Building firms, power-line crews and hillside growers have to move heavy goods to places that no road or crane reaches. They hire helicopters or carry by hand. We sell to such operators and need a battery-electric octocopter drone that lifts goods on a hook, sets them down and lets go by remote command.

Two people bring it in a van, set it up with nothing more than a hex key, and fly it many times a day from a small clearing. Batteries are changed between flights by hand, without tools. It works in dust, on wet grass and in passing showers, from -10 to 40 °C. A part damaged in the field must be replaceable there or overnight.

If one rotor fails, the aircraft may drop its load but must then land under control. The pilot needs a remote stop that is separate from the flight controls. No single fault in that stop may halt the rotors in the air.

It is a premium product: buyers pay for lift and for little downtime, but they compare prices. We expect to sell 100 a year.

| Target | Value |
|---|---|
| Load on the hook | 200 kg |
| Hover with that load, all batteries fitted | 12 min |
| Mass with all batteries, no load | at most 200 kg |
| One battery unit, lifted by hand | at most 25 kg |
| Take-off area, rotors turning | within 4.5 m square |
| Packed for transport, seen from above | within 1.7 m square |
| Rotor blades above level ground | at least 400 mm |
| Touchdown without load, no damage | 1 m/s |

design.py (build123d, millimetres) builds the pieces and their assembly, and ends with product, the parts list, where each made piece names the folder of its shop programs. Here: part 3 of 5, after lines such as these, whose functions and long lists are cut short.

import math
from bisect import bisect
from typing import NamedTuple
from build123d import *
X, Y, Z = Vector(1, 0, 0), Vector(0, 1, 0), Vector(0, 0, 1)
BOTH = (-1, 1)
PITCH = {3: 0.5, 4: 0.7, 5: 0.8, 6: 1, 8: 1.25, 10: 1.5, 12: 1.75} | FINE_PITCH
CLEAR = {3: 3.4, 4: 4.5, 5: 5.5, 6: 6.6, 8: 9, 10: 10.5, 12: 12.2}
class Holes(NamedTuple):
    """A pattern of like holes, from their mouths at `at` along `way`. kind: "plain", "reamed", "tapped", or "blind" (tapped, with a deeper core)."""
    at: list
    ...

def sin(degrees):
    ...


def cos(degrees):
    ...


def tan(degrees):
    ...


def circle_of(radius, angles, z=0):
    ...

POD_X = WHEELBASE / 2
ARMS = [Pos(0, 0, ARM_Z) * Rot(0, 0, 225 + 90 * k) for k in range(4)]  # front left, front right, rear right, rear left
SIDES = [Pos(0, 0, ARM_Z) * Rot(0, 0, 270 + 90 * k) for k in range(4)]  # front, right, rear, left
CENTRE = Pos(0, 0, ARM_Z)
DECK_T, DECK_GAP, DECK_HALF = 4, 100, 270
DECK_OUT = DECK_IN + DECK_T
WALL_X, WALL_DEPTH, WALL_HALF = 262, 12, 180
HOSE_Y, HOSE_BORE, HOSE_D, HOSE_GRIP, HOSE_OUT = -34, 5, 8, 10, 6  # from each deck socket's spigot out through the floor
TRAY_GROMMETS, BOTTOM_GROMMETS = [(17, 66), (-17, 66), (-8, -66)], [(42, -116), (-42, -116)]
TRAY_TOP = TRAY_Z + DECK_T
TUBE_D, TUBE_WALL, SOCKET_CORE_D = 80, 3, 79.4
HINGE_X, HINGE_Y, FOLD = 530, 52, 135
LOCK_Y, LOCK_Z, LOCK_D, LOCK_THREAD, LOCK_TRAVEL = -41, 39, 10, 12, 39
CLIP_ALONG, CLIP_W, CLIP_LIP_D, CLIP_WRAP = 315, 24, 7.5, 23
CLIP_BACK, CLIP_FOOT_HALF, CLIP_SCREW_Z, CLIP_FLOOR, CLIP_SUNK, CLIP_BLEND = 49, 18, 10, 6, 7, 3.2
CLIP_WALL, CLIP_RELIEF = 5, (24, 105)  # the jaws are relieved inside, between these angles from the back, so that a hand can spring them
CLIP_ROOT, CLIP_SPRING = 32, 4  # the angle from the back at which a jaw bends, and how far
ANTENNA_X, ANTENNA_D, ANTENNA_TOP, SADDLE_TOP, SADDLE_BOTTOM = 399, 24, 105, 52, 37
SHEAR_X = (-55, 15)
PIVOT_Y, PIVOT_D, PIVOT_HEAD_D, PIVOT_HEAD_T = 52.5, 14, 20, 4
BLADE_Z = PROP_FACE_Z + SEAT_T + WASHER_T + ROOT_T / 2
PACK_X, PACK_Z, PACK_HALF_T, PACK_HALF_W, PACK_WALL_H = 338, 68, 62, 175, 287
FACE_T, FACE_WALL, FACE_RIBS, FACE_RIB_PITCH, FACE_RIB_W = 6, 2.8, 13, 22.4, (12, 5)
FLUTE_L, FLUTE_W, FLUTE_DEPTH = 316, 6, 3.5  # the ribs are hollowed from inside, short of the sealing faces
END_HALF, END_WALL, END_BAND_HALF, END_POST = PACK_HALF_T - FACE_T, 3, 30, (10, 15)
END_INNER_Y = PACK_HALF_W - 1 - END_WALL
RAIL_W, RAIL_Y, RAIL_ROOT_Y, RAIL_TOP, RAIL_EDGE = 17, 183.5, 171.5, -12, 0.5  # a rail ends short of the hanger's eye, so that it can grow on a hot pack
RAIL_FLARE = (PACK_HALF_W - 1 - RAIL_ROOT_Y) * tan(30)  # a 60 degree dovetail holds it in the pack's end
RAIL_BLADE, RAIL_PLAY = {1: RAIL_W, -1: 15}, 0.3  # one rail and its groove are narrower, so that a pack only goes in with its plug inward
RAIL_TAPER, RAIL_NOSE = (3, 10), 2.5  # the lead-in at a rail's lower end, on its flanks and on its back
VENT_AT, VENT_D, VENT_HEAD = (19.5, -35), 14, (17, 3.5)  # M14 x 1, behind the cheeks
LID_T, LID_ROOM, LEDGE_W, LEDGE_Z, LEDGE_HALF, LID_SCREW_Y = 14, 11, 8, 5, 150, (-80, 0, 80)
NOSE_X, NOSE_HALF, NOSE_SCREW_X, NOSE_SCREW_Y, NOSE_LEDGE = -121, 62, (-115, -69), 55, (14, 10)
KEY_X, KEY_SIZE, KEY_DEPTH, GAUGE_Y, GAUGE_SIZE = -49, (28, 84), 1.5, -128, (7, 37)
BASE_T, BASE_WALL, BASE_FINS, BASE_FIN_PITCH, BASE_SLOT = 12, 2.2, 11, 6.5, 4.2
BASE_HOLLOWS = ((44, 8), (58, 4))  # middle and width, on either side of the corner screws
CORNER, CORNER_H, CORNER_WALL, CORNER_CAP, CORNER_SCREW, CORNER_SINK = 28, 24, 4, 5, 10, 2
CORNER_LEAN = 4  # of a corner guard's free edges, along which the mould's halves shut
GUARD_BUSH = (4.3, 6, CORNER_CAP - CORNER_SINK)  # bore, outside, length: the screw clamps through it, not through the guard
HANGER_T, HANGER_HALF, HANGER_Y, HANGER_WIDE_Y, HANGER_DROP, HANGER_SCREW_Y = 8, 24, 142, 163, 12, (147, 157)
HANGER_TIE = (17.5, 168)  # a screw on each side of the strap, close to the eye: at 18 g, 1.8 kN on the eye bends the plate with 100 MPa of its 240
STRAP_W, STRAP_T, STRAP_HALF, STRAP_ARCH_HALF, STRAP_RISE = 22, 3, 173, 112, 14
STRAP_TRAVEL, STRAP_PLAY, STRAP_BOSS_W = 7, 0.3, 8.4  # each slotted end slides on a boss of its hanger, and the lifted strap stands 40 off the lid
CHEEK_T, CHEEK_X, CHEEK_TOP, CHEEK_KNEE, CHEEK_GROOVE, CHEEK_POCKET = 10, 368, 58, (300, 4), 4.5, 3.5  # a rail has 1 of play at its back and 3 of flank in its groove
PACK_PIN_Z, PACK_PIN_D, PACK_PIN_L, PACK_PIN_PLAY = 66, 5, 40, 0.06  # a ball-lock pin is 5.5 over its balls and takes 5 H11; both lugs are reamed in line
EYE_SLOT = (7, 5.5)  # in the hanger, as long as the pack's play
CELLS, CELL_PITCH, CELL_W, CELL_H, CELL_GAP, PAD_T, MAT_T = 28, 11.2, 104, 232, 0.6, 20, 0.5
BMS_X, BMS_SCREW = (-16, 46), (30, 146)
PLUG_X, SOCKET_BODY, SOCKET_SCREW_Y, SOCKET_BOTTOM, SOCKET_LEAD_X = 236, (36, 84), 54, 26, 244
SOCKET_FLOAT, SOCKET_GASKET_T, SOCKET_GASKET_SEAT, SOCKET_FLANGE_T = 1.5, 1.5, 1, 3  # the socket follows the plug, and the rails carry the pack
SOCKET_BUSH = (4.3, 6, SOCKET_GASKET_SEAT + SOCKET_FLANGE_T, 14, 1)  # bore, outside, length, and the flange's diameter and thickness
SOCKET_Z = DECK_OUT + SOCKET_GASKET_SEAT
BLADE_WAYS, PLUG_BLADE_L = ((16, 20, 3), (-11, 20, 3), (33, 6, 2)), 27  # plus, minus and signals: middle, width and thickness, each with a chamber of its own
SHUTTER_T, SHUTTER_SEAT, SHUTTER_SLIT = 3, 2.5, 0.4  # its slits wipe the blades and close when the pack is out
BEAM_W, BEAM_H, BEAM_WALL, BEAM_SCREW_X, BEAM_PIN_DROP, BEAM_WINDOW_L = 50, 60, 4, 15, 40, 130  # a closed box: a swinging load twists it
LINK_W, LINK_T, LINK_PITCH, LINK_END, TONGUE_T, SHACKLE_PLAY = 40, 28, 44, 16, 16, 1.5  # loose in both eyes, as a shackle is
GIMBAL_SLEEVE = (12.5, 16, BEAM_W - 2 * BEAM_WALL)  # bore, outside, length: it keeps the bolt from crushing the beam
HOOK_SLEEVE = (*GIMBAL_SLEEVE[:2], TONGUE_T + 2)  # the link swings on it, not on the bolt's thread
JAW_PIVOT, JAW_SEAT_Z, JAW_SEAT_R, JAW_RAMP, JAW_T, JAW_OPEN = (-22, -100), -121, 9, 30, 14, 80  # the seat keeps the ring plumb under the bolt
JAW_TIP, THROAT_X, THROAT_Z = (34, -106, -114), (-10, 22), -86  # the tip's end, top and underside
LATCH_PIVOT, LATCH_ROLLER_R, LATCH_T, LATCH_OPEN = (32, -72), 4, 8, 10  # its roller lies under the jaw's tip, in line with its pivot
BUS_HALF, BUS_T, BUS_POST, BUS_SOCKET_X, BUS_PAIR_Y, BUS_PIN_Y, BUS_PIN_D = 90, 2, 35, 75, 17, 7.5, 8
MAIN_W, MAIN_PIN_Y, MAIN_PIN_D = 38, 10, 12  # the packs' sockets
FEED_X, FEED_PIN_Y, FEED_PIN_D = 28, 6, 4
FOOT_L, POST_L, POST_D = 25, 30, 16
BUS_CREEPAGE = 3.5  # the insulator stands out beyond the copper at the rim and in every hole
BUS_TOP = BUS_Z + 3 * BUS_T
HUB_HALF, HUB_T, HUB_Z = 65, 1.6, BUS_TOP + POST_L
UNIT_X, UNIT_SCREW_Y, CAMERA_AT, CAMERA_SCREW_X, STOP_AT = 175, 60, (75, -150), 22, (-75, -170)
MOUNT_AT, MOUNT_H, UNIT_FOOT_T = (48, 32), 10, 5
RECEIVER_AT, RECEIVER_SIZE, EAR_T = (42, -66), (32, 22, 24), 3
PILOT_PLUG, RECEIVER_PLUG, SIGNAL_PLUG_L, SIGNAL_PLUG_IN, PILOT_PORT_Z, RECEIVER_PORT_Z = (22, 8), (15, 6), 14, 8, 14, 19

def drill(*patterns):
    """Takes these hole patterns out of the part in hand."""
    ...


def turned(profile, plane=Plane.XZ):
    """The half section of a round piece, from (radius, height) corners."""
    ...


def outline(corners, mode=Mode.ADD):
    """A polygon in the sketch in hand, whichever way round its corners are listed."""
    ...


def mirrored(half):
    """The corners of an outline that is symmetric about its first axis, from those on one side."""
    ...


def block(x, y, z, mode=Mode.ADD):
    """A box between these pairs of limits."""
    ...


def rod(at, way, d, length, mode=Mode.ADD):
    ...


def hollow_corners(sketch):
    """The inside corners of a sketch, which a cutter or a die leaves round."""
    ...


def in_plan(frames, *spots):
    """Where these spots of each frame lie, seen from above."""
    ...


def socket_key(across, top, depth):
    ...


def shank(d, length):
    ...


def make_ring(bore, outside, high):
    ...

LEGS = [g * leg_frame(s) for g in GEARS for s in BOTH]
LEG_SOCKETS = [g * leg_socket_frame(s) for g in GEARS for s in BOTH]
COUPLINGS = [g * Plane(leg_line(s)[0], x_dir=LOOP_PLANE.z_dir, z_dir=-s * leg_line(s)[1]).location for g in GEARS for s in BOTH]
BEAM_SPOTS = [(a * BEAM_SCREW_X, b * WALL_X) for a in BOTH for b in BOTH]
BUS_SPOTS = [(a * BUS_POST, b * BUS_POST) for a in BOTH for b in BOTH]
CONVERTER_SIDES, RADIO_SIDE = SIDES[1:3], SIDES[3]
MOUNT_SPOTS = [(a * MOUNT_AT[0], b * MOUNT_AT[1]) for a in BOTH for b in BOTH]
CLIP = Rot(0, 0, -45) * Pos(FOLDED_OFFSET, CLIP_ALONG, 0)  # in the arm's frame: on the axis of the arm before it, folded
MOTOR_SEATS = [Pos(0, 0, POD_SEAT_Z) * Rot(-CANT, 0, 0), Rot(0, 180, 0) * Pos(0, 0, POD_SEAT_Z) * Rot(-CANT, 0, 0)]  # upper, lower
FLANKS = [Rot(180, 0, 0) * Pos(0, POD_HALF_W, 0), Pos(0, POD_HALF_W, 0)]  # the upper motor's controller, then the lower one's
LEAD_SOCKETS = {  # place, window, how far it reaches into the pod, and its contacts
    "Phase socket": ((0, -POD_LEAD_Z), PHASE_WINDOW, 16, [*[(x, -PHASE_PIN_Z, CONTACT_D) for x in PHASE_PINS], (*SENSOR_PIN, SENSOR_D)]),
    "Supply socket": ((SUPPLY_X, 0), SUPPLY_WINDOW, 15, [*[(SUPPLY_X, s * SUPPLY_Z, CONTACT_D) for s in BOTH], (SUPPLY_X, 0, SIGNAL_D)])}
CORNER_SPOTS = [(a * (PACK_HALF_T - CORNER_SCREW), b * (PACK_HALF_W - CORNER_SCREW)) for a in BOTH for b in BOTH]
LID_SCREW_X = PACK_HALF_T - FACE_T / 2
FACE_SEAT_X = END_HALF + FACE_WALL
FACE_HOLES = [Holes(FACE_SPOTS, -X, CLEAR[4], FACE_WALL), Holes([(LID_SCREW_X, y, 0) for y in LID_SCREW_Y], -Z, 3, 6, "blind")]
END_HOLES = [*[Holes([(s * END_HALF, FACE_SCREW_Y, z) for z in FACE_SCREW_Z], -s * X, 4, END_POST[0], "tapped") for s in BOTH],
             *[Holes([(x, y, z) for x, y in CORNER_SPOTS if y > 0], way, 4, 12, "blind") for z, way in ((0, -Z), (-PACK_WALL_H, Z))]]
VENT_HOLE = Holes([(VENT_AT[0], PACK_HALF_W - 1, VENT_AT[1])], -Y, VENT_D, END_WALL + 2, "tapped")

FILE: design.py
BASE_SLOT_X = [(n - BASE_FINS / 2) * BASE_FIN_PITCH for n in range(BASE_FINS + 1)]
PACK_BASE_HOLES = Holes([(*p, 0) for p in CORNER_SPOTS], -Z, CLEAR[4], BASE_T)
NOSE_SPOTS = [(x, s * NOSE_SCREW_Y) for x in NOSE_SCREW_X for s in BOTH]
BMS_SPOTS = [(BMS_SCREW[0], s * BMS_SCREW[1]) for s in BOTH]

HANGER_SPOTS = [*[(0, y) for y in HANGER_SCREW_Y], *[(s * HANGER_TIE[0], HANGER_TIE[1]) for s in BOTH]]
LID_TOP_HOLES = [Holes([(*p, LID_T) for p in CORNER_SPOTS], -Z, CLEAR[4], LID_T), Holes([(*p, NOSE_LEDGE[1]) for p in NOSE_SPOTS], -Z, CLEAR[4], NOSE_LEDGE[1]),
                 Holes([(LID_SCREW_X, y, LEDGE_Z) for y in LID_SCREW_Y], -Z, CLEAR[3], LEDGE_Z),
                 Holes([(x, s * y, LID_T) for s in BOTH for x, y in HANGER_SPOTS], -Z, 5, LID_T, "tapped"),
                 Holes([(KEY_X, 0, LID_T - KEY_DEPTH)], -Z, 5, LID_T - KEY_DEPTH - LID_ROOM)]
LID_UNDER_HOLES = Holes([(*p, 0) for p in BMS_SPOTS], Z, 4, 8, "blind")
GAUGE_WAY = Holes([(PACK_HALF_T - LEDGE_W, GAUGE_Y, LEDGE_Z + 2.5)], -X, 3, 10)
FACE_RIB_Z = [-PACK_WALL_H / 2 + (n - FACE_RIBS // 2) * FACE_RIB_PITCH for n in range(FACE_RIBS)]


def face_section():
    foot, crest = FACE_RIB_W
    with BuildSketch(Plane.XZ) as section:
        outline([(END_HALF, 0), (FACE_SEAT_X, 0), (FACE_SEAT_X, -PACK_WALL_H), (END_HALF, -PACK_WALL_H)])
        with Locations(*[(0, z) for z in FACE_RIB_Z]):
            outline(mirrored([(FACE_SEAT_X, foot / 2), (PACK_HALF_T, crest / 2)]))
        with Locations(*[((END_HALF + PACK_HALF_T) / 2, z) for z in (-5, 5 - PACK_WALL_H)]):
            Rectangle(FACE_T, 10)
    return section.sketch


def make_pack_face():
    with BuildPart() as face:
        extrude(face_section(), amount=PACK_HALF_W, both=True)
        with BuildSketch(Plane.YZ.offset(END_HALF)):
            with Locations(*[(0, z) for z in FACE_RIB_Z[1:-1]]):
                SlotOverall(FLUTE_L, FLUTE_W)
        extrude(amount=FLUTE_DEPTH, mode=Mode.SUBTRACT)
        drill(*FACE_HOLES)
    return face.part


def rail_corners(blade, play=0):
    """A rail's dovetail, and its blade of this width."""
    neck, w, band = RAIL_W / 2 + play, blade / 2 + play, PACK_HALF_W - 1
    half = [(neck + RAIL_FLARE, RAIL_ROOT_Y - play), (neck, band), *[(w, band + neck - w)] * (w < neck), (w, RAIL_Y - RAIL_EDGE), (w - RAIL_EDGE, RAIL_Y)]
    return half + [(-x, y) for x, y in half[::-1]]


def end_section():
    out, inner, post = PACK_HALF_W, END_INNER_Y, END_HALF - END_POST[0]
    half = [(END_BAND_HALF - 2, out - 1), (END_BAND_HALF, out), (END_HALF, out), (END_HALF, out - END_POST[1]), (post, out - END_POST[1]),
            (post, inner + 1), (END_BAND_HALF + 2, inner + 1), (END_BAND_HALF, inner), (15, inner), (13, inner - 2)]
    with BuildSketch() as section:
        outline(half + [(-x, y) for x, y in half[::-1]])
        outline(rail_corners(RAIL_W, 0.15), Mode.SUBTRACT)
    return section.sketch


def make_pack_end():
    with BuildPart() as end:
        extrude(end_section(), amount=-PACK_WALL_H)
        drill(*END_HOLES, VENT_HOLE)
    return end.part


def make_burst_vent():
    """Its membrane is not drawn"""
    d, high = VENT_HEAD
    with BuildPart() as vent:
        revolve(turned(shank(VENT_D, END_WALL + 2) + [(VENT_D / 2, 0), (d / 2, 0), (d / 2, high - 0.5), (d / 2 - 0.5, high), (0, high)]), Axis.Z)
        socket_key(8, high, high + END_WALL + 2)
    return vent.part


def rail_section(hand):
    with BuildSketch(Plane.XY.offset(RAIL_TOP)) as section:
        outline(rail_corners(RAIL_BLADE[hand]))
    return section.sketch


def rail_taper(hand):
    """The two ends of the slanted cut on one flank, as (x, z)."""
    (inset, length), beyond = RAIL_TAPER, RAIL_W / 2 + 2
    tip = RAIL_BLADE[hand] / 2 - inset
    return (tip, -PACK_WALL_H), (beyond, (beyond - tip) * length / inset - PACK_WALL_H)


def make_rail(hand):
    tip, root = rail_taper(hand)
    with BuildPart() as rail:
        extrude(rail_section(hand), amount=-PACK_WALL_H - RAIL_TOP)
        with BuildSketch(Plane.XZ):
            for s in BOTH:
                outline([(s * x, z) for x, z in (tip, root, (root[0], tip[1]))])
        extrude(amount=-RAIL_Y, mode=Mode.SUBTRACT)
        with BuildSketch(Plane.YZ):
            outline([(RAIL_Y - RAIL_NOSE, -PACK_WALL_H), (RAIL_Y, -PACK_WALL_H), (RAIL_Y, RAIL_NOSE / tan(30) - PACK_WALL_H)])
        extrude(amount=RAIL_W, both=True, mode=Mode.SUBTRACT)
    return rail.part


def pack_base_section():
    with BuildSketch(Plane.XZ) as section:
        Rectangle(2 * PACK_HALF_T, BASE_T, align=(Align.CENTER, Align.MAX))
        with Locations(*[(x, -BASE_WALL) for x in BASE_SLOT_X]):
            RectangleRounded(BASE_SLOT, BASE_T, 1, align=(Align.CENTER, Align.MAX), mode=Mode.SUBTRACT)
        for x, wide in BASE_HOLLOWS:
            with Locations(*[(s * x, -BASE_T / 2) for s in BOTH]):
                RectangleRounded(wide, BASE_T - 2 * BASE_WALL, 1, mode=Mode.SUBTRACT)
    return section.sketch


def make_pack_base():
    with BuildPart() as base:
        extrude(pack_base_section(), amount=PACK_HALF_W, both=True)
        drill(PACK_BASE_HOLES)
    return base.part


def lid_room():
    """Over the management unit, and on into the nose for its leads."""
    with BuildSketch() as room:
        RectangleRounded(2 * END_HALF - 12, 276, 8)
        with Locations((NOSE_X / 2 + 5, 0)):
            RectangleRounded(-NOSE_X - 6, 80, 8)
        fillet(hollow_corners(room.sketch_local), 4)
    return room.sketch


def lid_recesses():
    """The outer ledge, the ledges of the nose and the key's recess, with the heights of their floors."""
    found = []
    for spots, size, floor in (([(PACK_HALF_T, 0)], (2 * LEDGE_W, 2 * LEDGE_HALF), LEDGE_Z),
                               ([(NOSE_X, s * (NOSE_HALF + 10)) for s in BOTH], (2 * (-NOSE_X - PACK_HALF_T), 2 * (NOSE_LEDGE[0] + 10)), NOSE_LEDGE[1]),
                               ([(KEY_X, 0)], KEY_SIZE, LID_T - KEY_DEPTH)):
        with BuildSketch(Plane.XY.offset(floor)) as recess:
            with Locations(*spots):
                RectangleRounded(*size, 3.5)
        found.append((recess.sketch, floor))
    return found


def make_pack_lid():
    with BuildPart() as lid:
        with BuildSketch() as plan:
            Rectangle(2 * PACK_HALF_T, 2 * PACK_HALF_W)
            with Locations((NOSE_X / 2, 0)):
                RectangleRounded(-NOSE_X, 2 * NOSE_HALF, 4)
            fillet(hollow_corners(plan.sketch_local), 6.5)
        extrude(amount=LID_T)
        extrude(lid_room(), amount=LID_ROOM, mode=Mode.SUBTRACT)
        for recess, _ in lid_recesses():
            extrude(recess, amount=LID_T, mode=Mode.SUBTRACT)
        drill(*LID_TOP_HOLES, LID_UNDER_HOLES, GAUGE_WAY)
    return lid.part


def corner_block(out, top):
    """From the guard's skirt up to this height, and from its leaning free edges out to these two faces."""
    skirt = CORNER_CAP - CORNER_H
    with BuildPart() as corner:
        for z in (skirt, top):
            side = CORNER - CORNER_WALL + out - (z - skirt) * tan(CORNER_LEAN)
            with BuildSketch(Plane((out, out, z))):
                Rectangle(side, side, align=Align.MAX)
        loft(ruled=True)
    return corner.part


def make_corner_guard():
    """Its origin is the corner of the case, which lies toward -x, -y and -z."""
    reach, screw = CORNER_WALL - CORNER, [(-CORNER_SCREW, -CORNER_SCREW, CORNER_CAP)]
    with BuildPart() as guard:
        add(corner_block(CORNER_WALL, CORNER_CAP))
        fillet(guard.faces().sort_by(Axis.Z)[-1].edges() + guard.edges().filter_by(Axis.Z), 1.5)
        block((reach, 0), (reach, 0), (-CORNER_H, 0), Mode.SUBTRACT)
        drill(Holes(screw, -Z, GUARD_BUSH[1], CORNER_CAP), Holes(screw, -Z, 8.5, CORNER_SINK))
    return guard.part


HANGER_TOP, HANGER_OUT, EYE_BOTTOM, EYE_R = LID_T + HANGER_T, WALL_HALF + CHEEK_T, CHEEK_TOP - PACK_Z, 4
HANGER_INNER, STRAP_GROOVE = PACK_HALF_W + 0.2, STRAP_W + 2 * STRAP_PLAY
STRAP_BOSS_Y, STRAP_BOSS_L = sum(HANGER_SCREW_Y) / 2, HANGER_SCREW_Y[1] - HANGER_SCREW_Y[0] + STRAP_BOSS_W
HANGER_HOLES = Holes([(*p, HANGER_TOP) for p in HANGER_SPOTS], -Z, CLEAR[5], HANGER_T)


def eye_slot():
    with BuildSketch(Plane.YZ) as slot:
        with Locations((WALL_HALF + CHEEK_T / 2, PACK_PIN_Z - PACK_Z)):
            SlotOverall(*EYE_SLOT)
    return slot.sketch


def strap_groove():
    with BuildSketch(Plane.XY.offset(LID_T)) as groove:
        with Locations((0, PACK_HALF_W)):
            RectangleRounded(STRAP_GROOVE, PACK_HALF_W - HANGER_Y + 10, 3.2, align=(Align.CENTER, Align.MAX))
        with Locations((0, STRAP_BOSS_Y)):
            SlotOverall(STRAP_BOSS_L, STRAP_BOSS_W, rotation=90, mode=Mode.SUBTRACT)
    return groove.sketch


def make_hanger():
    """Keeps the strap's end on the lid; its eye rests between the cheek's lugs and takes the pack pin."""
    with BuildPart() as hanger:
        with BuildSketch(Plane.XY.offset(HANGER_TOP)):
            outline([(s * x, y) for s, half in ((1, 1), (-1, -1)) for x, y in [(STRAP_W / 2 + 5, HANGER_Y), (HANGER_HALF, HANGER_WIDE_Y), (HANGER_HALF, HANGER_OUT)][::half]])
        extrude(amount=-HANGER_T)
        block((-HANGER_HALF, HANGER_HALF), (HANGER_INNER, HANGER_OUT), (HANGER_TOP - HANGER_DROP, HANGER_TOP))
        with BuildSketch(Plane.XZ.offset(-HANGER_OUT)):
            with Locations((0, EYE_BOTTOM)):
                RectangleRounded(RAIL_W, HANGER_TOP - EYE_BOTTOM - 1, EYE_R, align=(Align.CENTER, Align.MIN))
        extrude(amount=HANGER_OUT - HANGER_INNER)
        extrude(strap_groove(), amount=STRAP_T + STRAP_PLAY, mode=Mode.SUBTRACT)
        extrude(eye_slot(), amount=RAIL_W / 2, both=True, mode=Mode.SUBTRACT)
        drill(HANGER_HOLES)
    return hanger.part


def make_strap():
    with BuildPart() as strap:
        with BuildSketch(Plane.YZ):
            with BuildLine():
                for z in (0, STRAP_T):
                    Spline((-STRAP_ARCH_HALF, z), (-68, z + 0.75 * STRAP_RISE), (0, z + STRAP_RISE), (68, z + 0.75 * STRAP_RISE), (STRAP_ARCH_HALF, z), tangents=((1, 0), (1, 0)))
                for s in BOTH:
                    Polyline((s * STRAP_ARCH_HALF, 0), (s * STRAP_HALF, 0), (s * STRAP_HALF, STRAP_T), (s * STRAP_ARCH_HALF, STRAP_T))
            make_face()
        extrude(amount=STRAP_W / 2, both=True)
        with BuildSketch():
            with Locations(*[(0, s * (STRAP_BOSS_Y + (STRAP_TRAVEL - STRAP_PLAY) / 2)) for s in BOTH]):
                SlotOverall(STRAP_BOSS_L + STRAP_TRAVEL + STRAP_PLAY, STRAP_BOSS_W + 2 * STRAP_PLAY, rotation=90)
        extrude(amount=STRAP_T, mode=Mode.SUBTRACT)
    return strap.part


STACK_HALF, TAB_H, STACK_LEAD_Y = CELLS * CELL_PITCH / 2, 8, 126


def make_cell_stack():
    """28 pouch cells on edge, with their tabs joined in series on top."""
    with BuildPart() as stack:
        block((2 - CELL_W / 2, CELL_W / 2 - 2), (-STACK_HALF, STACK_HALF), (0, CELL_H - 2))
        with Locations(*[(0, (n + 0.5) * CELL_PITCH - STACK_HALF, CELL_H / 2) for n in range(CELLS)]):
            Box(CELL_W, CELL_PITCH - CELL_GAP, CELL_H)
        with Locations(*[(25 * (-1) ** n, n * CELL_PITCH - STACK_HALF, CELL_H + TAB_H / 2) for n in range(1, CELLS)]):
            Box(30, CELL_PITCH + 2, TAB_H)
    return stack.part


def pad_flat():
    """Drawn at its free thickness; the end wall squeezes it by a quarter to two fifths against the cells."""
    with BuildSketch() as pad:
        RectangleRounded(2 * (END_HALF - END_POST[0]) - 4, CELL_H, 3)
    return pad.sketch


def make_cell_pad():
    with BuildPart() as pad:
        extrude(pad_flat(), amount=PAD_T)
    return pad.part


def liner_flat():
    """Bonded to the stack and to a face, it keeps the pouches' edges off the metal and holds the stack sideways and down."""
    with BuildSketch() as liner:
        RectangleRounded(2 * math.floor(STACK_HALF), CELL_H - 4, 3)
    return liner.sketch


def mat_flat():
    """It insulates the pouches from the finned base and passes their heat to it."""
    with BuildSketch() as mat:
        RectangleRounded(CELL_W + 4, 2 * STACK_HALF + 4, 1.5)
    return mat.sketch


def make_cell_mat():
    with BuildPart() as mat:
        extrude(mat_flat(), amount=MAT_T)
    return mat.part


BMS_UNDER, NOSE_LEAD_Y = -16, (8, 18)


def make_bms():
    with BuildPart() as bms:
        block(BMS_X, (-132, 132), (BMS_UNDER, LID_ROOM))
        block((BMS_SCREW[0] - 8, BMS_SCREW[0] + 8), (-BMS_SCREW[1] - 7, BMS_SCREW[1] + 7), (-3, 0))
        drill(Holes([(*p, 0) for p in BMS_SPOTS], -Z, CLEAR[4], 3))
    return bms.part


PLUG_IN_PACK, PLUG_FLANGE_T, SOCKET_FLANGE = PLUG_X - PACK_X, 6, (60, 96)
SOCKET_TOP = PACK_Z - PLUG_FLANGE_T - SHUTTER_SEAT


def blade_ways(x=0, wider=0, thick=None):
    """The plug's three blades, or with room round them the socket's chambers or the shutter's slits."""
    with BuildSketch() as ways:
        for y, wide, own_t in BLADE_WAYS:
            with Locations((x, y)):
                Rectangle(thick or own_t + 2 * wider, wide + 2 * wider)
    return ways.sketch


def make_pack_plug():
    with BuildPart() as plug:
        with BuildSketch():
            with Locations((NOSE_X, 0)):
                RectangleRounded(-NOSE_X - PACK_HALF_T - 0.3, 2 * NOSE_HALF, 4, align=(Align.MIN, Align.CENTER))
        extrude(amount=-PLUG_FLANGE_T)
        extrude(blade_ways(PLUG_IN_PACK), amount=-PLUG_BLADE_L)
        chamfer(plug.edges().group_by(Axis.Z)[0], 0.8)
        block((PLUG_IN_PACK - 8, PLUG_IN_PACK + 8), (-28, 28), (0, LID_ROOM - 0.5))
        drill(Holes([(*p, 0) for p in NOSE_SPOTS], -Z, 4, PLUG_FLANGE_T))
    return plug.part


def make_deck_socket():
    """It floats on two bushes, and a funnel over each chamber steers it under the blade. What passes the shutter runs along a gutter into the hose."""
    top, floor, bottom = (z - SOCKET_Z for z in (SOCKET_TOP, PACK_Z - PLUG_BLADE_L - SHUTTER_SEAT, SOCKET_BOTTOM))
    gutter = bottom + 6
    with BuildPart() as socket:
        with BuildSketch():
            RectangleRounded(*SOCKET_FLANGE, 4)
            RectangleRounded(20, 2 * SOCKET_SCREW_Y + 16, 4)
        extrude(amount=SOCKET_FLANGE_T)
        with BuildSketch(Plane.XY.offset(top)):
            RectangleRounded(*SOCKET_BODY, 2)
        extrude(amount=bottom - top)
        extrude(Pos(0, 0, top) * blade_ways(wider=0.3), amount=floor - top, mode=Mode.SUBTRACT)
        chamfer([edge for rim in socket.faces().sort_by(Axis.Z)[-1].inner_wires() for edge in rim.edges()], 1.2)
        rod((0, HOSE_Y, bottom), -Z, HOSE_BORE + 0.6, HOSE_GRIP)
        drill(Holes([(0, s * SOCKET_SCREW_Y, 0) for s in BOTH], Z, SOCKET_BUSH[1] + 2 * SOCKET_FLOAT, SOCKET_FLANGE_T),
              Holes([(0, y, floor) for y, _, _ in BLADE_WAYS], -Z, 2.5, floor - gutter), Holes([(0, HOSE_Y, gutter)], -Z, 3.5, gutter - bottom + HOSE_GRIP),
              Holes([(0, -SOCKET_BODY[1] / 2 + 4, gutter)], Y, 5, SOCKET_BODY[1] - 8))
    return socket.part


def make_socket_shutter():
    with BuildPart() as shutter:
        with BuildSketch():
            RectangleRounded(*SOCKET_BODY, 2)
            add(blade_ways(wider=1, thick=SHUTTER_SLIT), mode=Mode.SUBTRACT)
        extrude(amount=SHUTTER_T)
    return shutter.part


HOSE_L = SOCKET_BOTTOM + DECK_OUT + HOSE_OUT


def make_drain_hose():
    return make_ring(HOSE_BORE, HOSE_D, HOSE_L)


def socket_gasket_flat():
    with BuildSketch() as gasket:
        RectangleRounded(*SOCKET_FLANGE, 4)
        RectangleRounded(*SOCKET_BODY, 2, mode=Mode.SUBTRACT)
    return gasket.sketch


def make_membrane(size):
    with BuildPart() as membrane:
        with BuildSketch():
            RectangleRounded(size[0] - 1, size[1] - 1, 2.9)
        extrude(amount=1)
    return membrane.part


def make_gauge():
    with BuildPart() as gauge:
        block((0, GAUGE_SIZE[0]), (-GAUGE_SIZE[1] / 2, GAUGE_SIZE[1] / 2), (0, 5))
    return gauge.part


# ======== Sling: a box beam under the deck, a gimbal link and the release hook
BEAM_HALF = DECK_HALF
BEAM_HOLES = [Holes([(*p, 0) for p in BEAM_SPOTS], -Z, CLEAR[5], BEAM_WALL), Holes([(*p, -BEAM_H) for p in BEAM_SPOTS], Z, 10, BEAM_WALL),
              Holes([(BEAM_W / 2, 0, -BEAM_PIN_DROP)], -X, CLEAR[12], BEAM_W, "reamed")]
LINK_HOLES = [Holes([(LINK_W / 2, 0, 0)], -X, GIMBAL_SLEEVE[1] + SHACKLE_PLAY, LINK_W), Holes([(0, TONGUE_T / 2, -LINK_PITCH)], -Y, HOOK_SLEEVE[1] + SHACKLE_PLAY, TONGUE_T)]
FORK_W = 34


def beam_section():
    with BuildSketch(Plane.XZ) as section:
        Rectangle(BEAM_W, BEAM_H, align=(Align.CENTER, Align.MAX))
        with Locations((0, -BEAM_WALL)):
            RectangleRounded(BEAM_W - 2 * BEAM_WALL, BEAM_H - 2 * BEAM_WALL, 0.5, align=(Align.CENTER, Align.MAX), mode=Mode.SUBTRACT)
    return section.sketch


def beam_window():
    """The link, and the hook's bolt with its nut, swing in this opening. Its ends are round because a swinging load twists the beam."""
    with BuildSketch(Plane.XY.offset(-BEAM_H)) as window:
        SlotOverall(BEAM_WINDOW_L, BEAM_W - 2 * BEAM_WALL, rotation=90)
    return window.sketch


def make_sling_beam():
    with BuildPart() as beam:
        extrude(beam_section(), amount=BEAM_HALF, both=True)
        extrude(beam_window(), amount=BEAM_WALL + 1, mode=Mode.SUBTRACT)
        drill(*BEAM_HOLES)
    return beam.part


def link_outline():
    with BuildSketch(Plane.XZ) as side:
        with Locations((0, -LINK_PITCH / 2)):
            RectangleRounded(LINK_W, LINK_PITCH + 2 * LINK_END, 4)
    return side.sketch


def make_gimbal_link():
    with BuildPart() as link:
        extrude(link_outline(), amount=LINK_T / 2, both=True)
        for s in BOTH:
            block((-LINK_W, LINK_W), (s * TONGUE_T / 2, s * LINK_T), (-2 * LINK_PITCH, -LINK_END), Mode.SUBTRACT)
        drill(*LINK_HOLES)
    return link.part


def make_hook_body():
    """It holds the latch's two solenoids, its spring and the jaw's return spring, which are not drawn"""
    (near, far), lug, post, lid = THROAT_X, JAW_PIVOT[1] - 12, 42, -52
    with BuildPart() as body:
        with BuildSketch(Plane.XZ):
            Circle(15)
            outline([(-15, 0), (15, 0), (post, -40), (post, JAW_TIP[1]), (far, JAW_TIP[1]), (far, THROAT_Z), (near, THROAT_Z), (near, lug), (-post, lug), (-post, -40)])
        extrude(amount=FORK_W / 2, both=True)
        block((-50, 50), (-HOOK_SLEEVE[2] / 2, HOOK_SLEEVE[2] / 2), (-30, 20), Mode.SUBTRACT)
        block((-post, 0), (-JAW_T / 2 - 0.2, JAW_T / 2 + 0.2), (lug, THROAT_Z), Mode.SUBTRACT)
        block((far + 2, post), (-LATCH_T / 2 - 0.2, LATCH_T / 2 + 0.2), (JAW_TIP[1], lid), Mode.SUBTRACT)
        for (x, z), d in ((JAW_PIVOT, 10), (LATCH_PIVOT, 6)):
            rod((x, -FORK_W / 2, z), Y, d, FORK_W)
        rod((0, -FORK_W / 2, 0), Y, CLEAR[12], FORK_W, Mode.SUBTRACT)
    return body.part


def make_hook_jaw():
    """The load swings it open as soon as the latch lets go; its heel then meets the body, and the ring runs off the ramp."""
    (x, z), (end, top, under), r = JAW_PIVOT, JAW_TIP, JAW_SEAT_R
    centre, heel = JAW_SEAT_Z + r, Vector(z - THROAT_Z, THROAT_Z - z).rotate(Axis.Z, JAW_OPEN)
    ramp = (r * sin(JAW_RAMP), centre - r * cos(JAW_RAMP))
    with BuildPart() as jaw:
        with BuildSketch(Plane.XZ):
            with Locations(JAW_PIVOT):
                Circle(11)
            outline([JAW_PIVOT, (x + 11, z), (-r, centre), ramp, (ramp[0] + (top - ramp[1]) / tan(JAW_RAMP), top), (end, top), (end, under), (end - 8, under),
                     (6, JAW_SEAT_Z - 15), (x + 8, JAW_SEAT_Z - 15), (x + heel.X, z + heel.Y)])
            with Locations((0, centre)):
                Circle(r, mode=Mode.SUBTRACT)
            with Locations(JAW_PIVOT):
                Circle(5.05, mode=Mode.SUBTRACT)
        extrude(amount=JAW_T / 2, both=True)
    return jaw.part


def make_hook_latch():
    """Its tail is the lever for release by hand. The roller is drawn as one with it"""
    (x, z), r = LATCH_PIVOT, LATCH_ROLLER_R
    toe = JAW_TIP[2] - r
    with BuildPart() as latch:
        with BuildSketch(Plane.XZ):
            with Locations(LATCH_PIVOT):
                Circle(7)
            with Locations((x, toe)):
                Circle(r)
            outline([(x, z - 4), (x + 6, z - 8), (x + 6, toe + 2), (x, toe + 2), (x, toe - r), (x + 13, toe - r), (x + 13, z - 1), (x + 36, z + 5), (x + 36, z + 10), (x, z + 4)])
            with Locations(LATCH_PIVOT):
                Circle(3.05, mode=Mode.SUBTRACT)
        extrude(amount=LATCH_T / 2, both=True)
    return latch.part


# ======== Power bus and avionics
ARM_SOCKETS, PACK_SOCKETS = [a * Pos(BUS_SOCKET_X, s * BUS_PAIR_Y, BUS_TOP) for a in ARMS for s in BOTH], [s * Pos(BUS_SOCKET_X, 0, BUS_TOP) for s in SIDES]
FEED_SOCKETS = [s * Pos(FEED_X, 0, BUS_TOP) for s in CONVERTER_SIDES]
BUS_SOCKET, BUS_PLUG_NOSE, BUS_PLUG_GRIP, FUSED_PLUG_GRIP = (26, 30, 18), 12, 24, 50  # the socket's length, width and height
FEED_SOCKET, FEED_PLUG_NOSE, FEED_PLUG_GRIP = (14, 22, 12), 8, 13
BUS_SEATS = {pole: [Holes([(*p, BUS_T) for p in in_plan(sockets, (0, s * y))], -Z, d, BUS_T, "reamed")
                    for sockets, y, d in ((PACK_SOCKETS, MAIN_PIN_Y, MAIN_PIN_D), (ARM_SOCKETS, BUS_PIN_Y, BUS_PIN_D), (FEED_SOCKETS, FEED_PIN_Y, FEED_PIN_D))]
             for pole, s in (("plus", 1), ("minus", -1))}


def bus_openings(layer):
    """The holes for the posts, and above the minus plate those for its pins."""
    back = 0 if layer == "insulator" else 2 * BUS_CREEPAGE
    posts = Holes([(*p, BUS_T) for p in BUS_SPOTS], -Z, CLEAR[4] + back, BUS_T)
    return [posts, *[pins._replace(d=pins.d + 0.5 + back, kind="plain") for pins in BUS_SEATS["minus"] if layer != "minus"]]


def bus_flat(layer):
    with BuildSketch() as flat:
        RegularPolygon(BUS_HALF + BUS_CREEPAGE * (layer == "insulator"), 8, major_radius=False, rotation=22.5)
        fillet(flat.vertices(), 4)
        for holes in bus_openings(layer):
            with Locations(*[p[:2] for p in holes.at]):
                Circle(holes.d / 2, mode=Mode.SUBTRACT)
    return flat.sketch


def make_bus_layer(layer):
    with BuildPart() as plate:
        extrude(bus_flat(layer), amount=BUS_T)
        drill(*BUS_SEATS.get(layer, []))
    return plate.part


def plug_key(wide):
    """The keyed outline of a bus plug's nose."""
    half = wide / 2 - 3
    with BuildSketch(Plane.YZ.offset(BUS_SOCKET[0] / 2)) as key:
        outline([(-half, 3), (half, 3), (half, 11), (half - 4, 15), (-half, 15)])
    return key.sketch


def knurled_pins(y, d):
    """The plus pin is pressed into the upper plate; the minus pin reaches through to the lower one."""
    for s, layers in ((1, 1), (-1, 3)):
        rod((0, s * y, 0), -Z, d + 0.06, layers * BUS_T)


def make_bus_socket(wide, pin_y, pin_d):
    with BuildPart() as socket:
        Box(BUS_SOCKET[0], wide, BUS_SOCKET[2], align=(Align.CENTER, Align.CENTER, Align.MIN))
        extrude(plug_key(wide), amount=-BUS_PLUG_NOSE, mode=Mode.SUBTRACT)
        knurled_pins(pin_y, pin_d)
    return socket.part


def make_bus_plug(wide, grip):
    with BuildPart() as plug:
        block((BUS_SOCKET[0] / 2, BUS_SOCKET[0] / 2 + grip), (-wide / 2, wide / 2), (1, BUS_SOCKET[2] - 1))
        extrude(plug_key(wide), amount=-BUS_PLUG_NOSE)
    return plug.part


def feed_key():
    with BuildSketch(Plane.XY.offset(FEED_SOCKET[2])) as key:
        outline([(-4, -9), (4, -9), (4, 6), (1, 9), (-4, 9)])
    return key.sketch


def make_feed_socket():
    with BuildPart() as socket:
        Box(*FEED_SOCKET, align=(Align.CENTER, Align.CENTER, Align.MIN))
        extrude(feed_key(), amount=-FEED_PLUG_NOSE, mode=Mode.SUBTRACT)
        knurled_pins(FEED_PIN_Y, FEED_PIN_D)
    return socket.part


def make_feed_plug():
    with BuildPart() as plug:
        with Locations((0, 0, FEED_SOCKET[2])):
            Box(*FEED_SOCKET[:2], FEED_PLUG_GRIP, align=(Align.CENTER, Align.CENTER, Align.MIN))
        extrude(feed_key(), amount=-FEED_PLUG_NOSE)
    return plug.part


BUS_FOOT, BUS_PILLAR, PILOT_MOUNT = (FOOT_L, POST_D, DECK_T, 10), (POST_L, POST_D, 14, 10), (MOUNT_H, 12, DECK_T, 6)


def make_post(high, d, stud, tapped):
    """A spacer with an M4 stud below and an M4 hole above."""
    with BuildPart() as post:
        rod((0, 0, 0), Z, d, high)
        rod((0, 0, 0), -Z, 4, stud)
        rod((0, 0, high), -Z, 4, tapped, Mode.SUBTRACT)
    return post.part


def make_hub_board():
    with BuildPart() as board:
        with BuildSketch():
            RectangleRounded(2 * HUB_HALF, 2 * HUB_HALF, 5)
            with Locations(*BUS_SPOTS):
                Circle(4.3 / 2, mode=Mode.SUBTRACT)
        extrude(amount=HUB_T)
    return board.part


def make_finned_unit(size, screws, hole_d, puck=None):
    """A sealed, finned box on a screwed foot plate: converter, radio, or flight controller with its satellite antenna on top."""
    w, length, high = size
    with BuildPart() as unit:
        with BuildSketch():
            RectangleRounded(max(w, 2 * screws[-1][0] + 14), max(length, 2 * screws[-1][1] + 14), 4)
        extrude(amount=UNIT_FOOT_T)
        block((-w / 2, w / 2), (-length / 2, length / 2), (0, high - 5))
        with GridLocations(w / 9, 0, 9, 1):
            Box(2, length, high, align=(Align.CENTER, Align.CENTER, Align.MIN))
        if puck:
            rod((0, 0, high), Z, *puck)
        drill(Holes([(*p, 0) for p in screws], Z, hole_d, UNIT_FOOT_T))
    return unit.part


UNIT_SIZE, UNIT_SCREWS, PILOT_SIZE, PILOT_PUCK = (60, 104, 24), [(0, s * UNIT_SCREW_Y) for s in BOTH], (82, 84, 28), (60, 9)
PILOT_PORTS = [Plane((x, PILOT_SIZE[1] / 2, PILOT_PORT_Z), x_dir=X, z_dir=Y) for x, _ in TRAY_GROMMETS[:2]]
RECEIVER_PORT = Plane((-RECEIVER_SIZE[0] / 2, 0, RECEIVER_PORT_Z), x_dir=Y, z_dir=-X)


def signal_key(size, port=Plane.XY):
    """The keyed outline of a signal plug."""
    a, b = size[0] / 2, size[1] / 2
    with BuildSketch(port) as key:
        outline([(-a, -b), (a, -b), (a, b - 2), (a - 2, b), (-a, b)])
    return key.sketch


def make_signal_plug(size):
    with BuildPart() as plug:
        extrude(signal_key(size, Plane.XY.offset(-SIGNAL_PLUG_IN)), amount=SIGNAL_PLUG_L)
    return plug.part


def make_flight_controller():
    with BuildPart() as pilot:
        add(make_finned_unit(PILOT_SIZE, MOUNT_SPOTS, CLEAR[4], PILOT_PUCK))
        for port in PILOT_PORTS:
            extrude(signal_key(PILOT_PLUG, port), amount=-SIGNAL_PLUG_IN, mode=Mode.SUBTRACT)
    return pilot.part


def screw_ears(way):
    """The strip on which a small unit is screwed down; the unit stands toward `way` along z."""
    block((-CAMERA_SCREW_X - 6, CAMERA_SCREW_X + 6), (-8, 8), (0, way * EAR_T))
    drill(Holes([(s * CAMERA_SCREW_X, 0, 0) for s in BOTH], way * Z, CLEAR[4], EAR_T))


def make_camera():
    with BuildPart() as camera:
        screw_ears(-1)
        block((-15, 15), (-15, 15), (-26, 0))
        rod((0, 0, -26), -Z, 18, 12)
    return camera.part


def make_stop_receiver():
    with BuildPart() as receiver:
        screw_ears(1)
        Box(*RECEIVER_SIZE, align=(Align.CENTER, Align.CENTER, Align.MIN))
        extrude(signal_key(RECEIVER_PLUG, RECEIVER_PORT), amount=-SIGNAL_PLUG_IN, mode=Mode.SUBTRACT)
    return receiver.part


def make_stop_button():
    with BuildPart() as button:
        revolve(turned([(0, 28), (7, 28), (7, 16), (8, 16), (8, 0), (11, 0), (11, -5), (6, -5), (6, -10), (15, -10), (15, -15), (10, -19), (0, -19)]), Axis.Z)
    return button.part


# ======== Where the groups stand
HINGES = [arm * Pos(HINGE_X, 0, 0) for arm in ARMS]
AERIALS = [arm * Pos(ANTENNA_X, 0, 0) * Rot(180 * (k > 1), 0, 0) for k, arm in enumerate(ARMS)]  # the rear pair hangs, to see the ground past the packs
PODS = [arm * Pos(POD_X, 0, 0) for arm in ARMS]
MOTORS = [pod * seat for pod in PODS for seat in MOTOR_SEATS]
CASES = [pod * flank for pod in PODS for flank in FLANKS]
ROTORS = [f"{level} rotor {k + 1}" for k in range(4) for level in ("upper", "lower")]
SPIN = [(-1) ** (k + lower + 1) for k in range(4) for lower in (0, 1)]  # 1: anticlockwise from above
BLADE_PINS = [motor * Rot(0, 0, 180 * n) * Pos(0, PIVOT_Y, 0) for motor in MOTORS for n in (0, 1)]
BLADES = [pin * Pos(0, 0, BLADE_Z) * Rot(0, 180 * (b // 2 % 2), 0) for b, pin in enumerate(BLADE_PINS)]  # the lower blades lift too
PACKS = [side * Pos(PACK_X, 0, PACK_Z) for side in SIDES]
GIMBAL = CENTRE * Pos(0, 0, -DECK_OUT - BEAM_PIN_DROP)
HOOK = GIMBAL * Pos(0, 0, -LINK_PITCH)
TURNED = (Location(), Rot(0, 0, 180))
PILOT, RECEIVER = CENTRE * Pos(0, 0, TRAY_TOP + MOUNT_H), CENTRE * Pos(*RECEIVER_AT, TRAY_TOP)

HUB_PORTS = {"supply A": (44, -12), "supply B": (18, 42), "pilot A": (2, 57), "pilot B": (-6, 46), "radio": (-44, 14), "stop": (-44, -16), "receiver": (-8, -57),
             "camera": (14, -44), "hook A": (-2, -44), "hook B": (-18, -44)}
HUB_ARM_PORT, HUB_PACK_PORT = (66, 9), (57, 21)
BUNG_X = SHEAR_X[0] + 3
EACH = {}


def facing(at, out):
    """The place of a screw whose head looks along `out`."""
    return Plane(at, z_dir=out).location


def heads(spots, z, out=Z):
    return [facing((p[0], p[1], z), out) for p in spots]


def fitted(name, shape, frames, *spots):
    """A copy at each spot of each frame."""
    spots = spots or [Location()]
    EACH[name] = len(spots)
    return [frame * spot * shape for frame in frames for spot in spots]


def own(k, *names):
    """The copies that belong to the k-th frame."""
    return [f"{name}-{k * EACH[name] + n + 1}" for name in names for n in range(EACH[name])]


def one(k, name, n=0):
    return own(k, name)[n]


def every(count, *names):
    return [copy for k in range(count) for copy in own(k, *names)]


def blade_copy(b, piece="blade"):
    return f"{'Anticlockwise' if SPIN[b // 2] > 0 else 'Clockwise'} {piece}-{b // 4 * 2 + b % 2 + 1}"


def bus_pairs():
    """Each plug on the bus, its socket and their place."""
    return [(one(n, plug), one(n, socket), place) for plug, socket, places in (("Fused plug", "Bus socket", ARM_SOCKETS), ("Bus plug", "Main socket", PACK_SOCKETS))
            for n, place in enumerate(places)]


def root_tube(k):
    return f"{'Front' if k < 2 else 'Rear'} root tube-{k % 2 + 1}"


def point(frame, *p):
    return [round(v, 4) for v in (frame * Pos(*p)).position]


def way(frame, direction):
    return [round(v, 6) for v in (frame * Pos(Vector(direction).normalized())).position - frame.position]


def put(copies, frame=CENTRE, direction=Z, travel=40):
    return {"put": [copies] if isinstance(copies, str) else copies, "from": way(frame, direction), "travel": travel}


def group(name, first, *steps):
    return {"group": name, "steps": [{"put": [first]}, *steps]}


def cable(d, colour, *points):
    return {"d": d, "finish": f"{colour} rubber", "through": [[body, point(frame, *p), way(frame, direction)] for body, frame, p, direction in points]}


# ======== Order of assembly
# Each root comes with its leads, and all plugs in the bay go in before the top deck. The pack leads are 160 long, 25 more than it takes to draw them up through the deck
# and bolt them under their sockets. The leads of flight controller and stop receiver are plugged into the hub first; the tray goes on over their upper plugs.
# The contacts of a pod's leads are drawn through its windows and clicked into their sockets. An arm's plug goes in on the slack of its loom, before the arm is hung.
PLUG_WAY = (X * 15, Z * 70)  # out of its socket and up


def gear_steps(g):
    legs = (2 * g, 2 * g + 1)
    return group(f"gear {g + 1}", one(g, "Gear loop"), *[step for n in legs for step in (
        put(own(n, "Gear spigot"), LEGS[n], Z, 70), put(own(n, "Coupling"), LEGS[n], Z, 100), put(own(n, "Leg"), LEGS[n], Z, 70),
        put(own(n, "Coupling screw"), COUPLINGS[n], -Y, 25), put(f"@leg socket {n + 1}", LEG_SOCKETS[n], X * BOTH[n % 2], 110))])


def leg_socket_steps(n):
    return group(f"leg socket {n + 1}", one(n, "Leg socket"), *[put(one(n, "Leg bush", end), LEG_SOCKETS[n], s * X, 30) for end, s in enumerate(BOTH)])


def root_steps(k):
    hinge = HINGES[k]
    return group(f"root {k + 1}", one(k, "Root sleeve"), put(root_tube(k), hinge, -X, 110), put(own(k, "Corner seal"), hinge, -X, 150),
                 put(own(k, "Root block"), hinge, -X, 120), *rivet_steps(k, "Root rivet"),
                 put(own(k, "Root socket"), hinge, X), put(own(k, "Root socket screw"), hinge, X, 20),
                 put(own(k, "Clip post"), hinge, -Y), put(own(k, "Post screw"), hinge, -Y), put(own(k, "Arm clip"), ARMS[k] * CLIP, X),
                 put(own(k, "Clip screw"), ARMS[k] * CLIP, X, 90), put(own(k, "Antenna saddle"), AERIALS[k]), put(own(k, "Antenna"), AERIALS[k]))


def rivet_steps(k, name):
    return [put(own(k, name)[3 * n:3 * n + 3], HINGES[k], s * Y, 20) for n, s in enumerate(BOTH)]


def motor_steps(m):
    """The shaft is through the upper bearing before the magnets reach the stator, and guides them over it."""
    motor, blades = MOTORS[m], (2 * m, 2 * m + 1)
    lower, upper = zip(own(m, "Bearing outer ring"), own(m, "Bearing inner ring"))
    return [group(f"bell {m + 1}", one(m, "Drum"), put(own(m, "Magnet ring"), motor, -Z, 70), put(own(m, "Bell"), motor), put(own(m, "Motor shaft"), motor, -Z, 90), put(own(m, "Bell screw"), motor)),
            group(f"motor {m + 1}", one(m, "Motor base"), put(list(lower), motor, -Z), put(own(m, "Bearing circlip"), motor, -Z), put(own(m, "Bearing spacer", "Wave spring"), motor, Z, 60),
                  put(list(upper), motor), put(own(m, "Lead guard"), motor, -Z), put(own(m, "Guard screw"), motor, -Z), put(own(m, "Stator core", "Winding"), motor, Z, 90),
                  put(f"@bell {m + 1}", motor, Z, 90), put(own(m, "Shaft nut"), motor, -Z)),
            *[group(f"blade {b + 1}", blade_copy(b, "core"), put(blade_copy(b), motor), put(own(b, "Blade bush"), motor)) for b in blades],
            group(f"propeller {m + 1}", one(m, "Blade seat"), put(own(m, "Pivot pin"), motor, -Z, 50), put(own(m, "Friction washer")[::2], motor),
                  *[put(f"@blade {b + 1}", motor) for b in blades], put(own(m, "Friction washer")[1::2], motor), put(own(m, "Blade plate"), motor),
                  put(own(m, "Disc spring"), motor), put(own(m, "Pressure cap"), motor), put(own(m, "Pivot screw"), motor)),
            group(f"controller {m + 1}", one(m, "Controller case"), put(own(m, "Speed controller"), CASES[m], -Y, 60))]


def arm_steps(k):
    pod = PODS[k]
    return group(f"arm {k + 1}", one(k, "Arm sleeve"), *[put(one(k, "Hinge bush", n), pod, s * Z, 45) for n, s in enumerate(BOTH)],
                 put(own(k, "Way liner"), pod, -X), put(own(k, "Arm tube"), pod, X, 110), *rivet_steps(k, "Arm rivet"), put(own(k, "Loom bung"), pod, X, 100),
                 put(own(k, "Back plate"), pod, X, 130), put(own(k, "Pod housing"), pod, X, 130),
                 put(own(k, "Back screw"), pod, -X), *[put(own(k, "Shear screw")[2 * n:2 * n + 2], pod, s * Y) for n, s in enumerate(BOTH)],
                 *[step for m in (2 * k, 2 * k + 1) for step in (
                     put(own(m, "Lead seal"), MOTORS[m]), put(f"@motor {m + 1}", MOTORS[m]), put(own(m, "Motor screw"), MOTORS[m], Z, 125),
                     put(own(m, "Fan cover"), MOTORS[m]), put(own(m, "Fan screw"), MOTORS[m]), put(own(m, "Controller gasket"), CASES[m], Y), put(own(m, *LEAD_SOCKETS), CASES[m], Y),
                     put(f"@controller {m + 1}", CASES[m], Y), put(own(m, "Case screw"), CASES[m], Y))],
                 put(own(k, "End cap"), pod, X), put(own(k, "Cap screw"), pod, X))


def pack_steps(k):
    pack = PACKS[k]
    guards, bushes, screws = (own(k, name) for name in ("Corner guard", "Corner bush", "Corner screw"))
    return [group(f"lid {k + 1}", one(k, "Pack lid"), put(own(k, "Management unit", "Pack plug"), pack, -Z), put(own(k, "Management screw"), pack, -Z),
                  put(own(k, "Plug screw")), put(own(k, "Power key", "Charge gauge", "Strap"))),
            group(f"pack {k + 1}", one(k, "Pack base"), put(own(k, "Cell mat")), put(own(k, "Cell stack")), *[put(one(k, "Cell pad", n), pack, -s * Y) for n, s in enumerate(BOTH)],
                  *[put(one(k, "Pack end", n), pack, -s * Y) for n, s in enumerate(BOTH)], put(own(k, "Pack rail", "Key rail"), pack, Z, 300),
                  *[step for n, s in enumerate(BOTH) for step in (put(one(k, "Burst vent", n), pack, -s * Y), put(one(k, "Cell liner", n), pack, -s * X),
                                                                  put(one(k, "Pack face", n), pack, -s * X), put(own(k, "Face screw")[8 * n:8 * n + 8], pack, -s * X, 20))],
                  *[put(layer[4:], pack, -Z) for layer in (guards, bushes, screws)], put(f"@lid {k + 1}"), put(guards[:4]), put(bushes[:4]), put(screws[:4] + own(k, "Lid screw")),
                  put(own(k, "Hanger")), put(own(k, "Hanger screw")))]


def assembly_order():
    fours, eights = range(4), range(8)
    dowels = {s: [dowel for k in fours for dowel in own(k, "Block dowel")[4 * n:4 * n + 4]] for n, s in enumerate(BOTH)}
    return [
        *[group(f"wall {k + 1}", one(k, "Side wall"), *[step for n, (s, hand) in enumerate(zip(BOTH, ("Left", "Right"))) for step in (
            put(own(k, f"{hand} cheek"), SIDES[k], s * Y), put(own(k, "Cheek screw")[2 * n:2 * n + 2], SIDES[k], s * Y))]) for k in fours],
        *[leg_socket_steps(n) for n in fours], gear_steps(0), gear_steps(1), *[root_steps(k) for k in fours],
        *[group(f"deck socket {k + 1}", one(k, "Deck socket"), put(own(k, "Socket shutter")), put(own(k, "Drain hose"), CENTRE, -Z, 20)) for k in fours],
        group("bus", "Minus plate-1", put("Bus insulator-1"), put("Plus plate-1"), put(every(8, "Bus socket") + every(4, "Main socket") + every(2, "Feed socket"))),
        *[step for m in eights for step in motor_steps(m)], *[arm_steps(k) for k in fours], *[step for k in fours for step in pack_steps(k)],
        {"put": ["Bottom deck-1"]}, *[put(f"@wall {k + 1}") for k in fours], put(every(4, "Clamp saddle")), put(every(4, "Floor screw", "Saddle screw"), CENTRE, -Z),
        put("Sling beam-1", CENTRE, -Z), put(own(0, "Beam screw"), CENTRE, -Z, 80),
        put(["Gimbal link-1", "Gimbal sleeve-1"], CENTRE, -Z, 50), put("Gimbal bolt-1", CENTRE, X, 80), put("Gimbal nut-1", CENTRE, -X),
        put("Hook sleeve-1", CENTRE, Y), put(["Hook body-1", "Hook jaw-1", "Hook latch-1"], CENTRE, -Z), put("Hook bolt-1", CENTRE, Y, 60), put("Gimbal nut-2", CENTRE, -Y),
        put(own(0, "Grommet")[:2]), put(["Camera-1", "Stop button-1"], CENTRE, -Z), put(own(0, "Camera screw"), CENTRE, -Z), put("Button nut-1"),
        put(own(0, "Bus foot") + every(2, "Converter") + ["Radio-1"], CENTRE, Z, 110), put(own(0, "Unit screw"), CENTRE, -Z), put("@bus"), put(own(0, "Bus post")),
        *[put(f"@root {k + 1}", CENTRE, Z, 110) for k in fours], put(dowels[-1], CENTRE, -Z, 20), put(every(4, "Block floor screw"), CENTRE, -Z), put(every(4, "Clamp cap"), CENTRE, Z, 60),
        *[{"put": [plug], "path": [[move.length * v for v in way(place, move)] for move in PLUG_WAY]} for plug, _, place in bus_pairs()],
        put(every(2, "Feed plug"), CENTRE, Z, 70), put("Hub board-1", CENTRE, Z, 60), put(own(0, "Hub screw"), CENTRE, Z, 60),
        put("Top deck-1"), put(dowels[1], CENTRE, Z, 20), put(own(0, "Blanking screw", "Large blanking screw")),
        put(every(4, "Block screw", "Deck screw", "Clamp bolt", "Cross bolt"), CENTRE, Z, 125), put(every(4, "Cross nut"), CENTRE, -Z, 14),
        put("@gear 1", CENTRE, -Z), put("@gear 2", CENTRE, -Z), put(every(4, "Leg socket screw", "Leg foot screw"), CENTRE, -Z, 70),
        put(every(4, "Socket gasket")), *[put(f"@deck socket {k + 1}", CENTRE, Z, 125) for k in fours], put(every(4, "Socket bush")), put(every(4, "Socket screw")),
        put("Tray gasket-1"), put("Pilot tray-1"), put([*own(0, "Grommet")[2:], "Stop receiver-1", *own(0, "Pilot mount", "Tray screw")]), put(own(0, "Receiver screw")),
        put("Flight controller-1"), put(own(0, "Pilot screw")), put(own(0, "Pilot plug"), CENTRE, Y, 15), put("Receiver plug-1", CENTRE, -X, 15),
        put("Red cover-1", CENTRE, Z, 60), put(own(0, "Cover screw")),
        *[step for k in fours for step in (put(own(k, "Root plug"), ARMS[k], X), put(f"@arm {k + 1}", ARMS[k], X), put(own(k, "Hinge pin"), ARMS[k], Z, 115),
                                           put(own(k, "Hinge clip"), ARMS[k], Y, 20), put(own(k, "Lock washer"), ARMS[k], X, 45), put(own(k, "Lock screw"), ARMS[k], X, 45))],
        *[step for m in eights for step in (put(f"@propeller {m + 1}", MOTORS[m]), put(own(m, "Seat screw"), MOTORS[m], Z, 65))],
        *[step for k in fours for step in (put(f"@pack {k + 1}", CENTRE, Z, PACK_LIFT), put(own(k, "Pack pin"), SIDES[k], X, 50))]]


# ======== Bodies, joins and joints
PACK_LIFT, PIN_OUT, LOCK_TURNS, BLADE_FOLD, STOW_ANGLE = 320, PACK_PIN_L + 1, 360 * LOCK_TRAVEL / PITCH[LOCK_D], 90, 12
BLADE_SWING = ((-144.5, 130), (-143, 123.5))  # of an upper and of a lower blade, until it lies against its plate or its seat
FIRST_ROUND = (134, 128, 110)  # how far the next three arms are folded before one arm goes home in its clip
# The arms are folded before the last two packs come out, or opposite arms together. With both left or both right arms folded the weight lies 65 inside the feet
# on two packs and 110 on four, but 15 outside on an empty frame, which then falls over


def bodies():
    found = {"frame": ["Bottom deck-1"], "gimbal": ["Gimbal link-1"], "hook": ["Hook body-1", "Hook sleeve-1", "Hook bolt-1", "Gimbal nut-2"], "jaw": ["Hook jaw-1"], "latch": ["Hook latch-1"]}
    for k in range(4):
        found[f"arm {k + 1}"] = own(k, "Arm sleeve", "Hinge bush", "Lock washer", "Way liner", "Arm tube", "Arm rivet", "Loom bung",
                                    "Pod housing", "Back plate", "Back screw", "Shear screw", "End cap", "Cap screw")
        found[f"pack {k + 1}"] = own(k, "Pack base", "Pack face", "Pack end", "Pack rail", "Key rail", "Burst vent", "Face screw", "Pack lid", "Lid screw",
                                     "Corner guard", "Corner bush", "Corner screw", "Hanger", "Hanger screw", "Strap", "Cell stack", "Cell pad", "Cell liner", "Cell mat",
                                     "Management unit", "Management screw", "Pack plug", "Plug screw", "Power key", "Charge gauge")
    for m in range(8):
        found[f"arm {m // 2 + 1}"] += own(m, "Lead seal", "Motor base", "Motor screw", "Bearing outer ring", "Bearing circlip", "Wave spring", "Lead guard", "Guard screw",
                                          "Stator core", "Winding", "Controller case", "Controller gasket", *LEAD_SOCKETS, "Speed controller", "Case screw")
        found[ROTORS[m]] = own(m, "Motor shaft", "Bearing inner ring", "Bearing spacer", "Shaft nut", "Bell", "Bell screw", "Drum", "Magnet ring", "Fan cover", "Fan screw",
                               "Blade seat", "Seat screw", "Pivot pin", "Friction washer", "Blade plate", "Disc spring", "Pressure cap", "Pivot screw")
        found |= {f"lock {m + 1}": [f"Lock screw-{m + 1}"], f"pin {m + 1}": [f"Pack pin-{m + 1}"]}
    return found | {f"blade {b + 1}": [blade_copy(b), blade_copy(b, "core"), one(b, "Blade bush")] for b in range(16)}


def joins():
    found = [join for b in range(16) for join in ([blade_copy(b), blade_copy(b, "core"), "overmould"], [one(b, "Blade bush"), blade_copy(b), "glue"])]
    for k in range(4):
        found += [*[[root_tube(k), one(k, end), "glue"] for end in ("Root block", "Root sleeve", "Antenna saddle")],
                  *[[one(k, "Arm tube"), one(k, end), "glue"] for end in ("Arm sleeve", "Pod housing")], *[[dowel, one(k, "Root block"), "press"] for dowel in own(k, "Block dowel")],
                  [one(k, "Way liner"), one(k, "Arm sleeve"), "snap"], [one(k, "Loom bung"), one(k, "Arm tube"), "press"],
                  *[[bush, one(k, "Arm sleeve"), "press"] for bush in own(k, "Hinge bush")], [one(k, "Hinge clip"), one(k, "Hinge pin"), "snap"],
                  [one(k, "Gear spigot"), one(k // 2, "Gear loop"), "glue"], *[[bush, one(k, mate), "press"] for bush in own(k, "Leg bush") for mate in ("Leg", "Leg socket")],
                  [one(k, "Drain hose"), one(k, "Deck socket"), "press"], *[[one(k, "Coupling"), tube, "clamp"] for tube in (one(k, "Leg"), one(k // 2, "Gear loop"))],
                  [one(k, "Cell mat"), one(k, "Pack base"), "glue"], *[[pad, one(k, "Cell stack"), "glue"] for pad in own(k, "Cell pad", "Cell liner", "Cell mat")],
                  *[[liner, face, "glue"] for liner, face in zip(own(k, "Cell liner"), own(k, "Pack face"))],
                  *[[panel, one(k, "Pack lid"), "glue"] for panel in own(k, "Power key", "Charge gauge")]]
    for m in range(8):
        found += [*[[one(m, ring), one(m, "Motor base"), "press"] for ring in ("Bearing outer ring", "Stator core")], [one(m, "Bearing circlip"), one(m, "Motor base"), "snap"],
                  *[[ring, one(m, "Motor shaft"), "press"] for ring in own(m, "Bearing inner ring")],
                  *[[one(m, "Bell"), one(m, "Drum"), how] for how in ("press", "glue")], [one(m, "Magnet ring"), one(m, "Drum"), "glue"],
                  [one(m, "Stator core"), one(m, "Motor base"), "glue"],
                  *[[pin, one(m, "Blade seat"), "press"] for pin in own(m, "Pivot pin")], [one(m, "Speed controller"), one(m, "Controller case"), "glue"]]
    found += [[socket, f"{pole} plate-1", "press"] for socket in every(8, "Bus socket") + every(4, "Main socket") + every(2, "Feed socket") for pole in ("Plus", "Minus")]
    # A plug is pressed on its contacts; its latch, inside the bought pair, is not drawn
    found += [[plug, socket, "press"] for plug, socket, _ in bus_pairs()]
    found += [*[[plug, "Flight controller-1", "press"] for plug in own(0, "Pilot plug")], ["Receiver plug-1", "Stop receiver-1", "press"]]
    found += [[one(n, f"{pair} plug"), one(n, f"{pair} socket"), "press"] for pair, count in (("Feed", 2), ("Root", 4)) for n in range(count)]
    return found + [[grommet, "Bottom deck-1" if n < len(BOTTOM_GROMMETS) else "Pilot tray-1", "snap"] for n, grommet in enumerate(own(0, "Grommet"))]


BLADES_STOWED = {f"blade {b + 1}": BLADE_FOLD * (-1) ** b for b in range(16)}
ROTORS_STOWED = {rotor: STOW_ANGLE for rotor in ROTORS}
LOCKS_OPEN = {f"lock {n + 1}": LOCK_TURNS for n in range(8)}
CLIPS_SPRUNG = {f"clip jaw {n + 1}": CLIP_SPRING for n in range(8)}


def joint(name, kind, on, frame, at, axis, **more):
    return {"name": name, "type": kind, "on": on, "moves": more.pop("moves", name), "at": point(frame, *at), "axis": way(frame, axis), **more}


def clip_jaws():
    """The upper and lower jaw of the clip that takes each arm."""
    x, z, _ = circle_of(TUBE_D / 2 + CLIP_LIP_D - CLIP_WALL / 2, [180 - CLIP_ROOT])[0]
    clips = [ARMS[(k + 1) % 4] * CLIP for k in range(4)]
    return [{"name": f"clip jaw {2 * k + n + 1}", "of": one((k + 1) % 4, "Arm clip"), "at": point(clip, x, 0, s * z), "axis": way(clip, -s * Y), "range": [0, CLIP_SPRING],
             "box": [[-CLIP_BACK, -CLIP_W, min(s * z, s * TUBE_D)], [CLIP_BACK, CLIP_W, max(s * z, s * TUBE_D)]]}
            for k, clip in enumerate(clips) for n, s in enumerate(BOTH)]
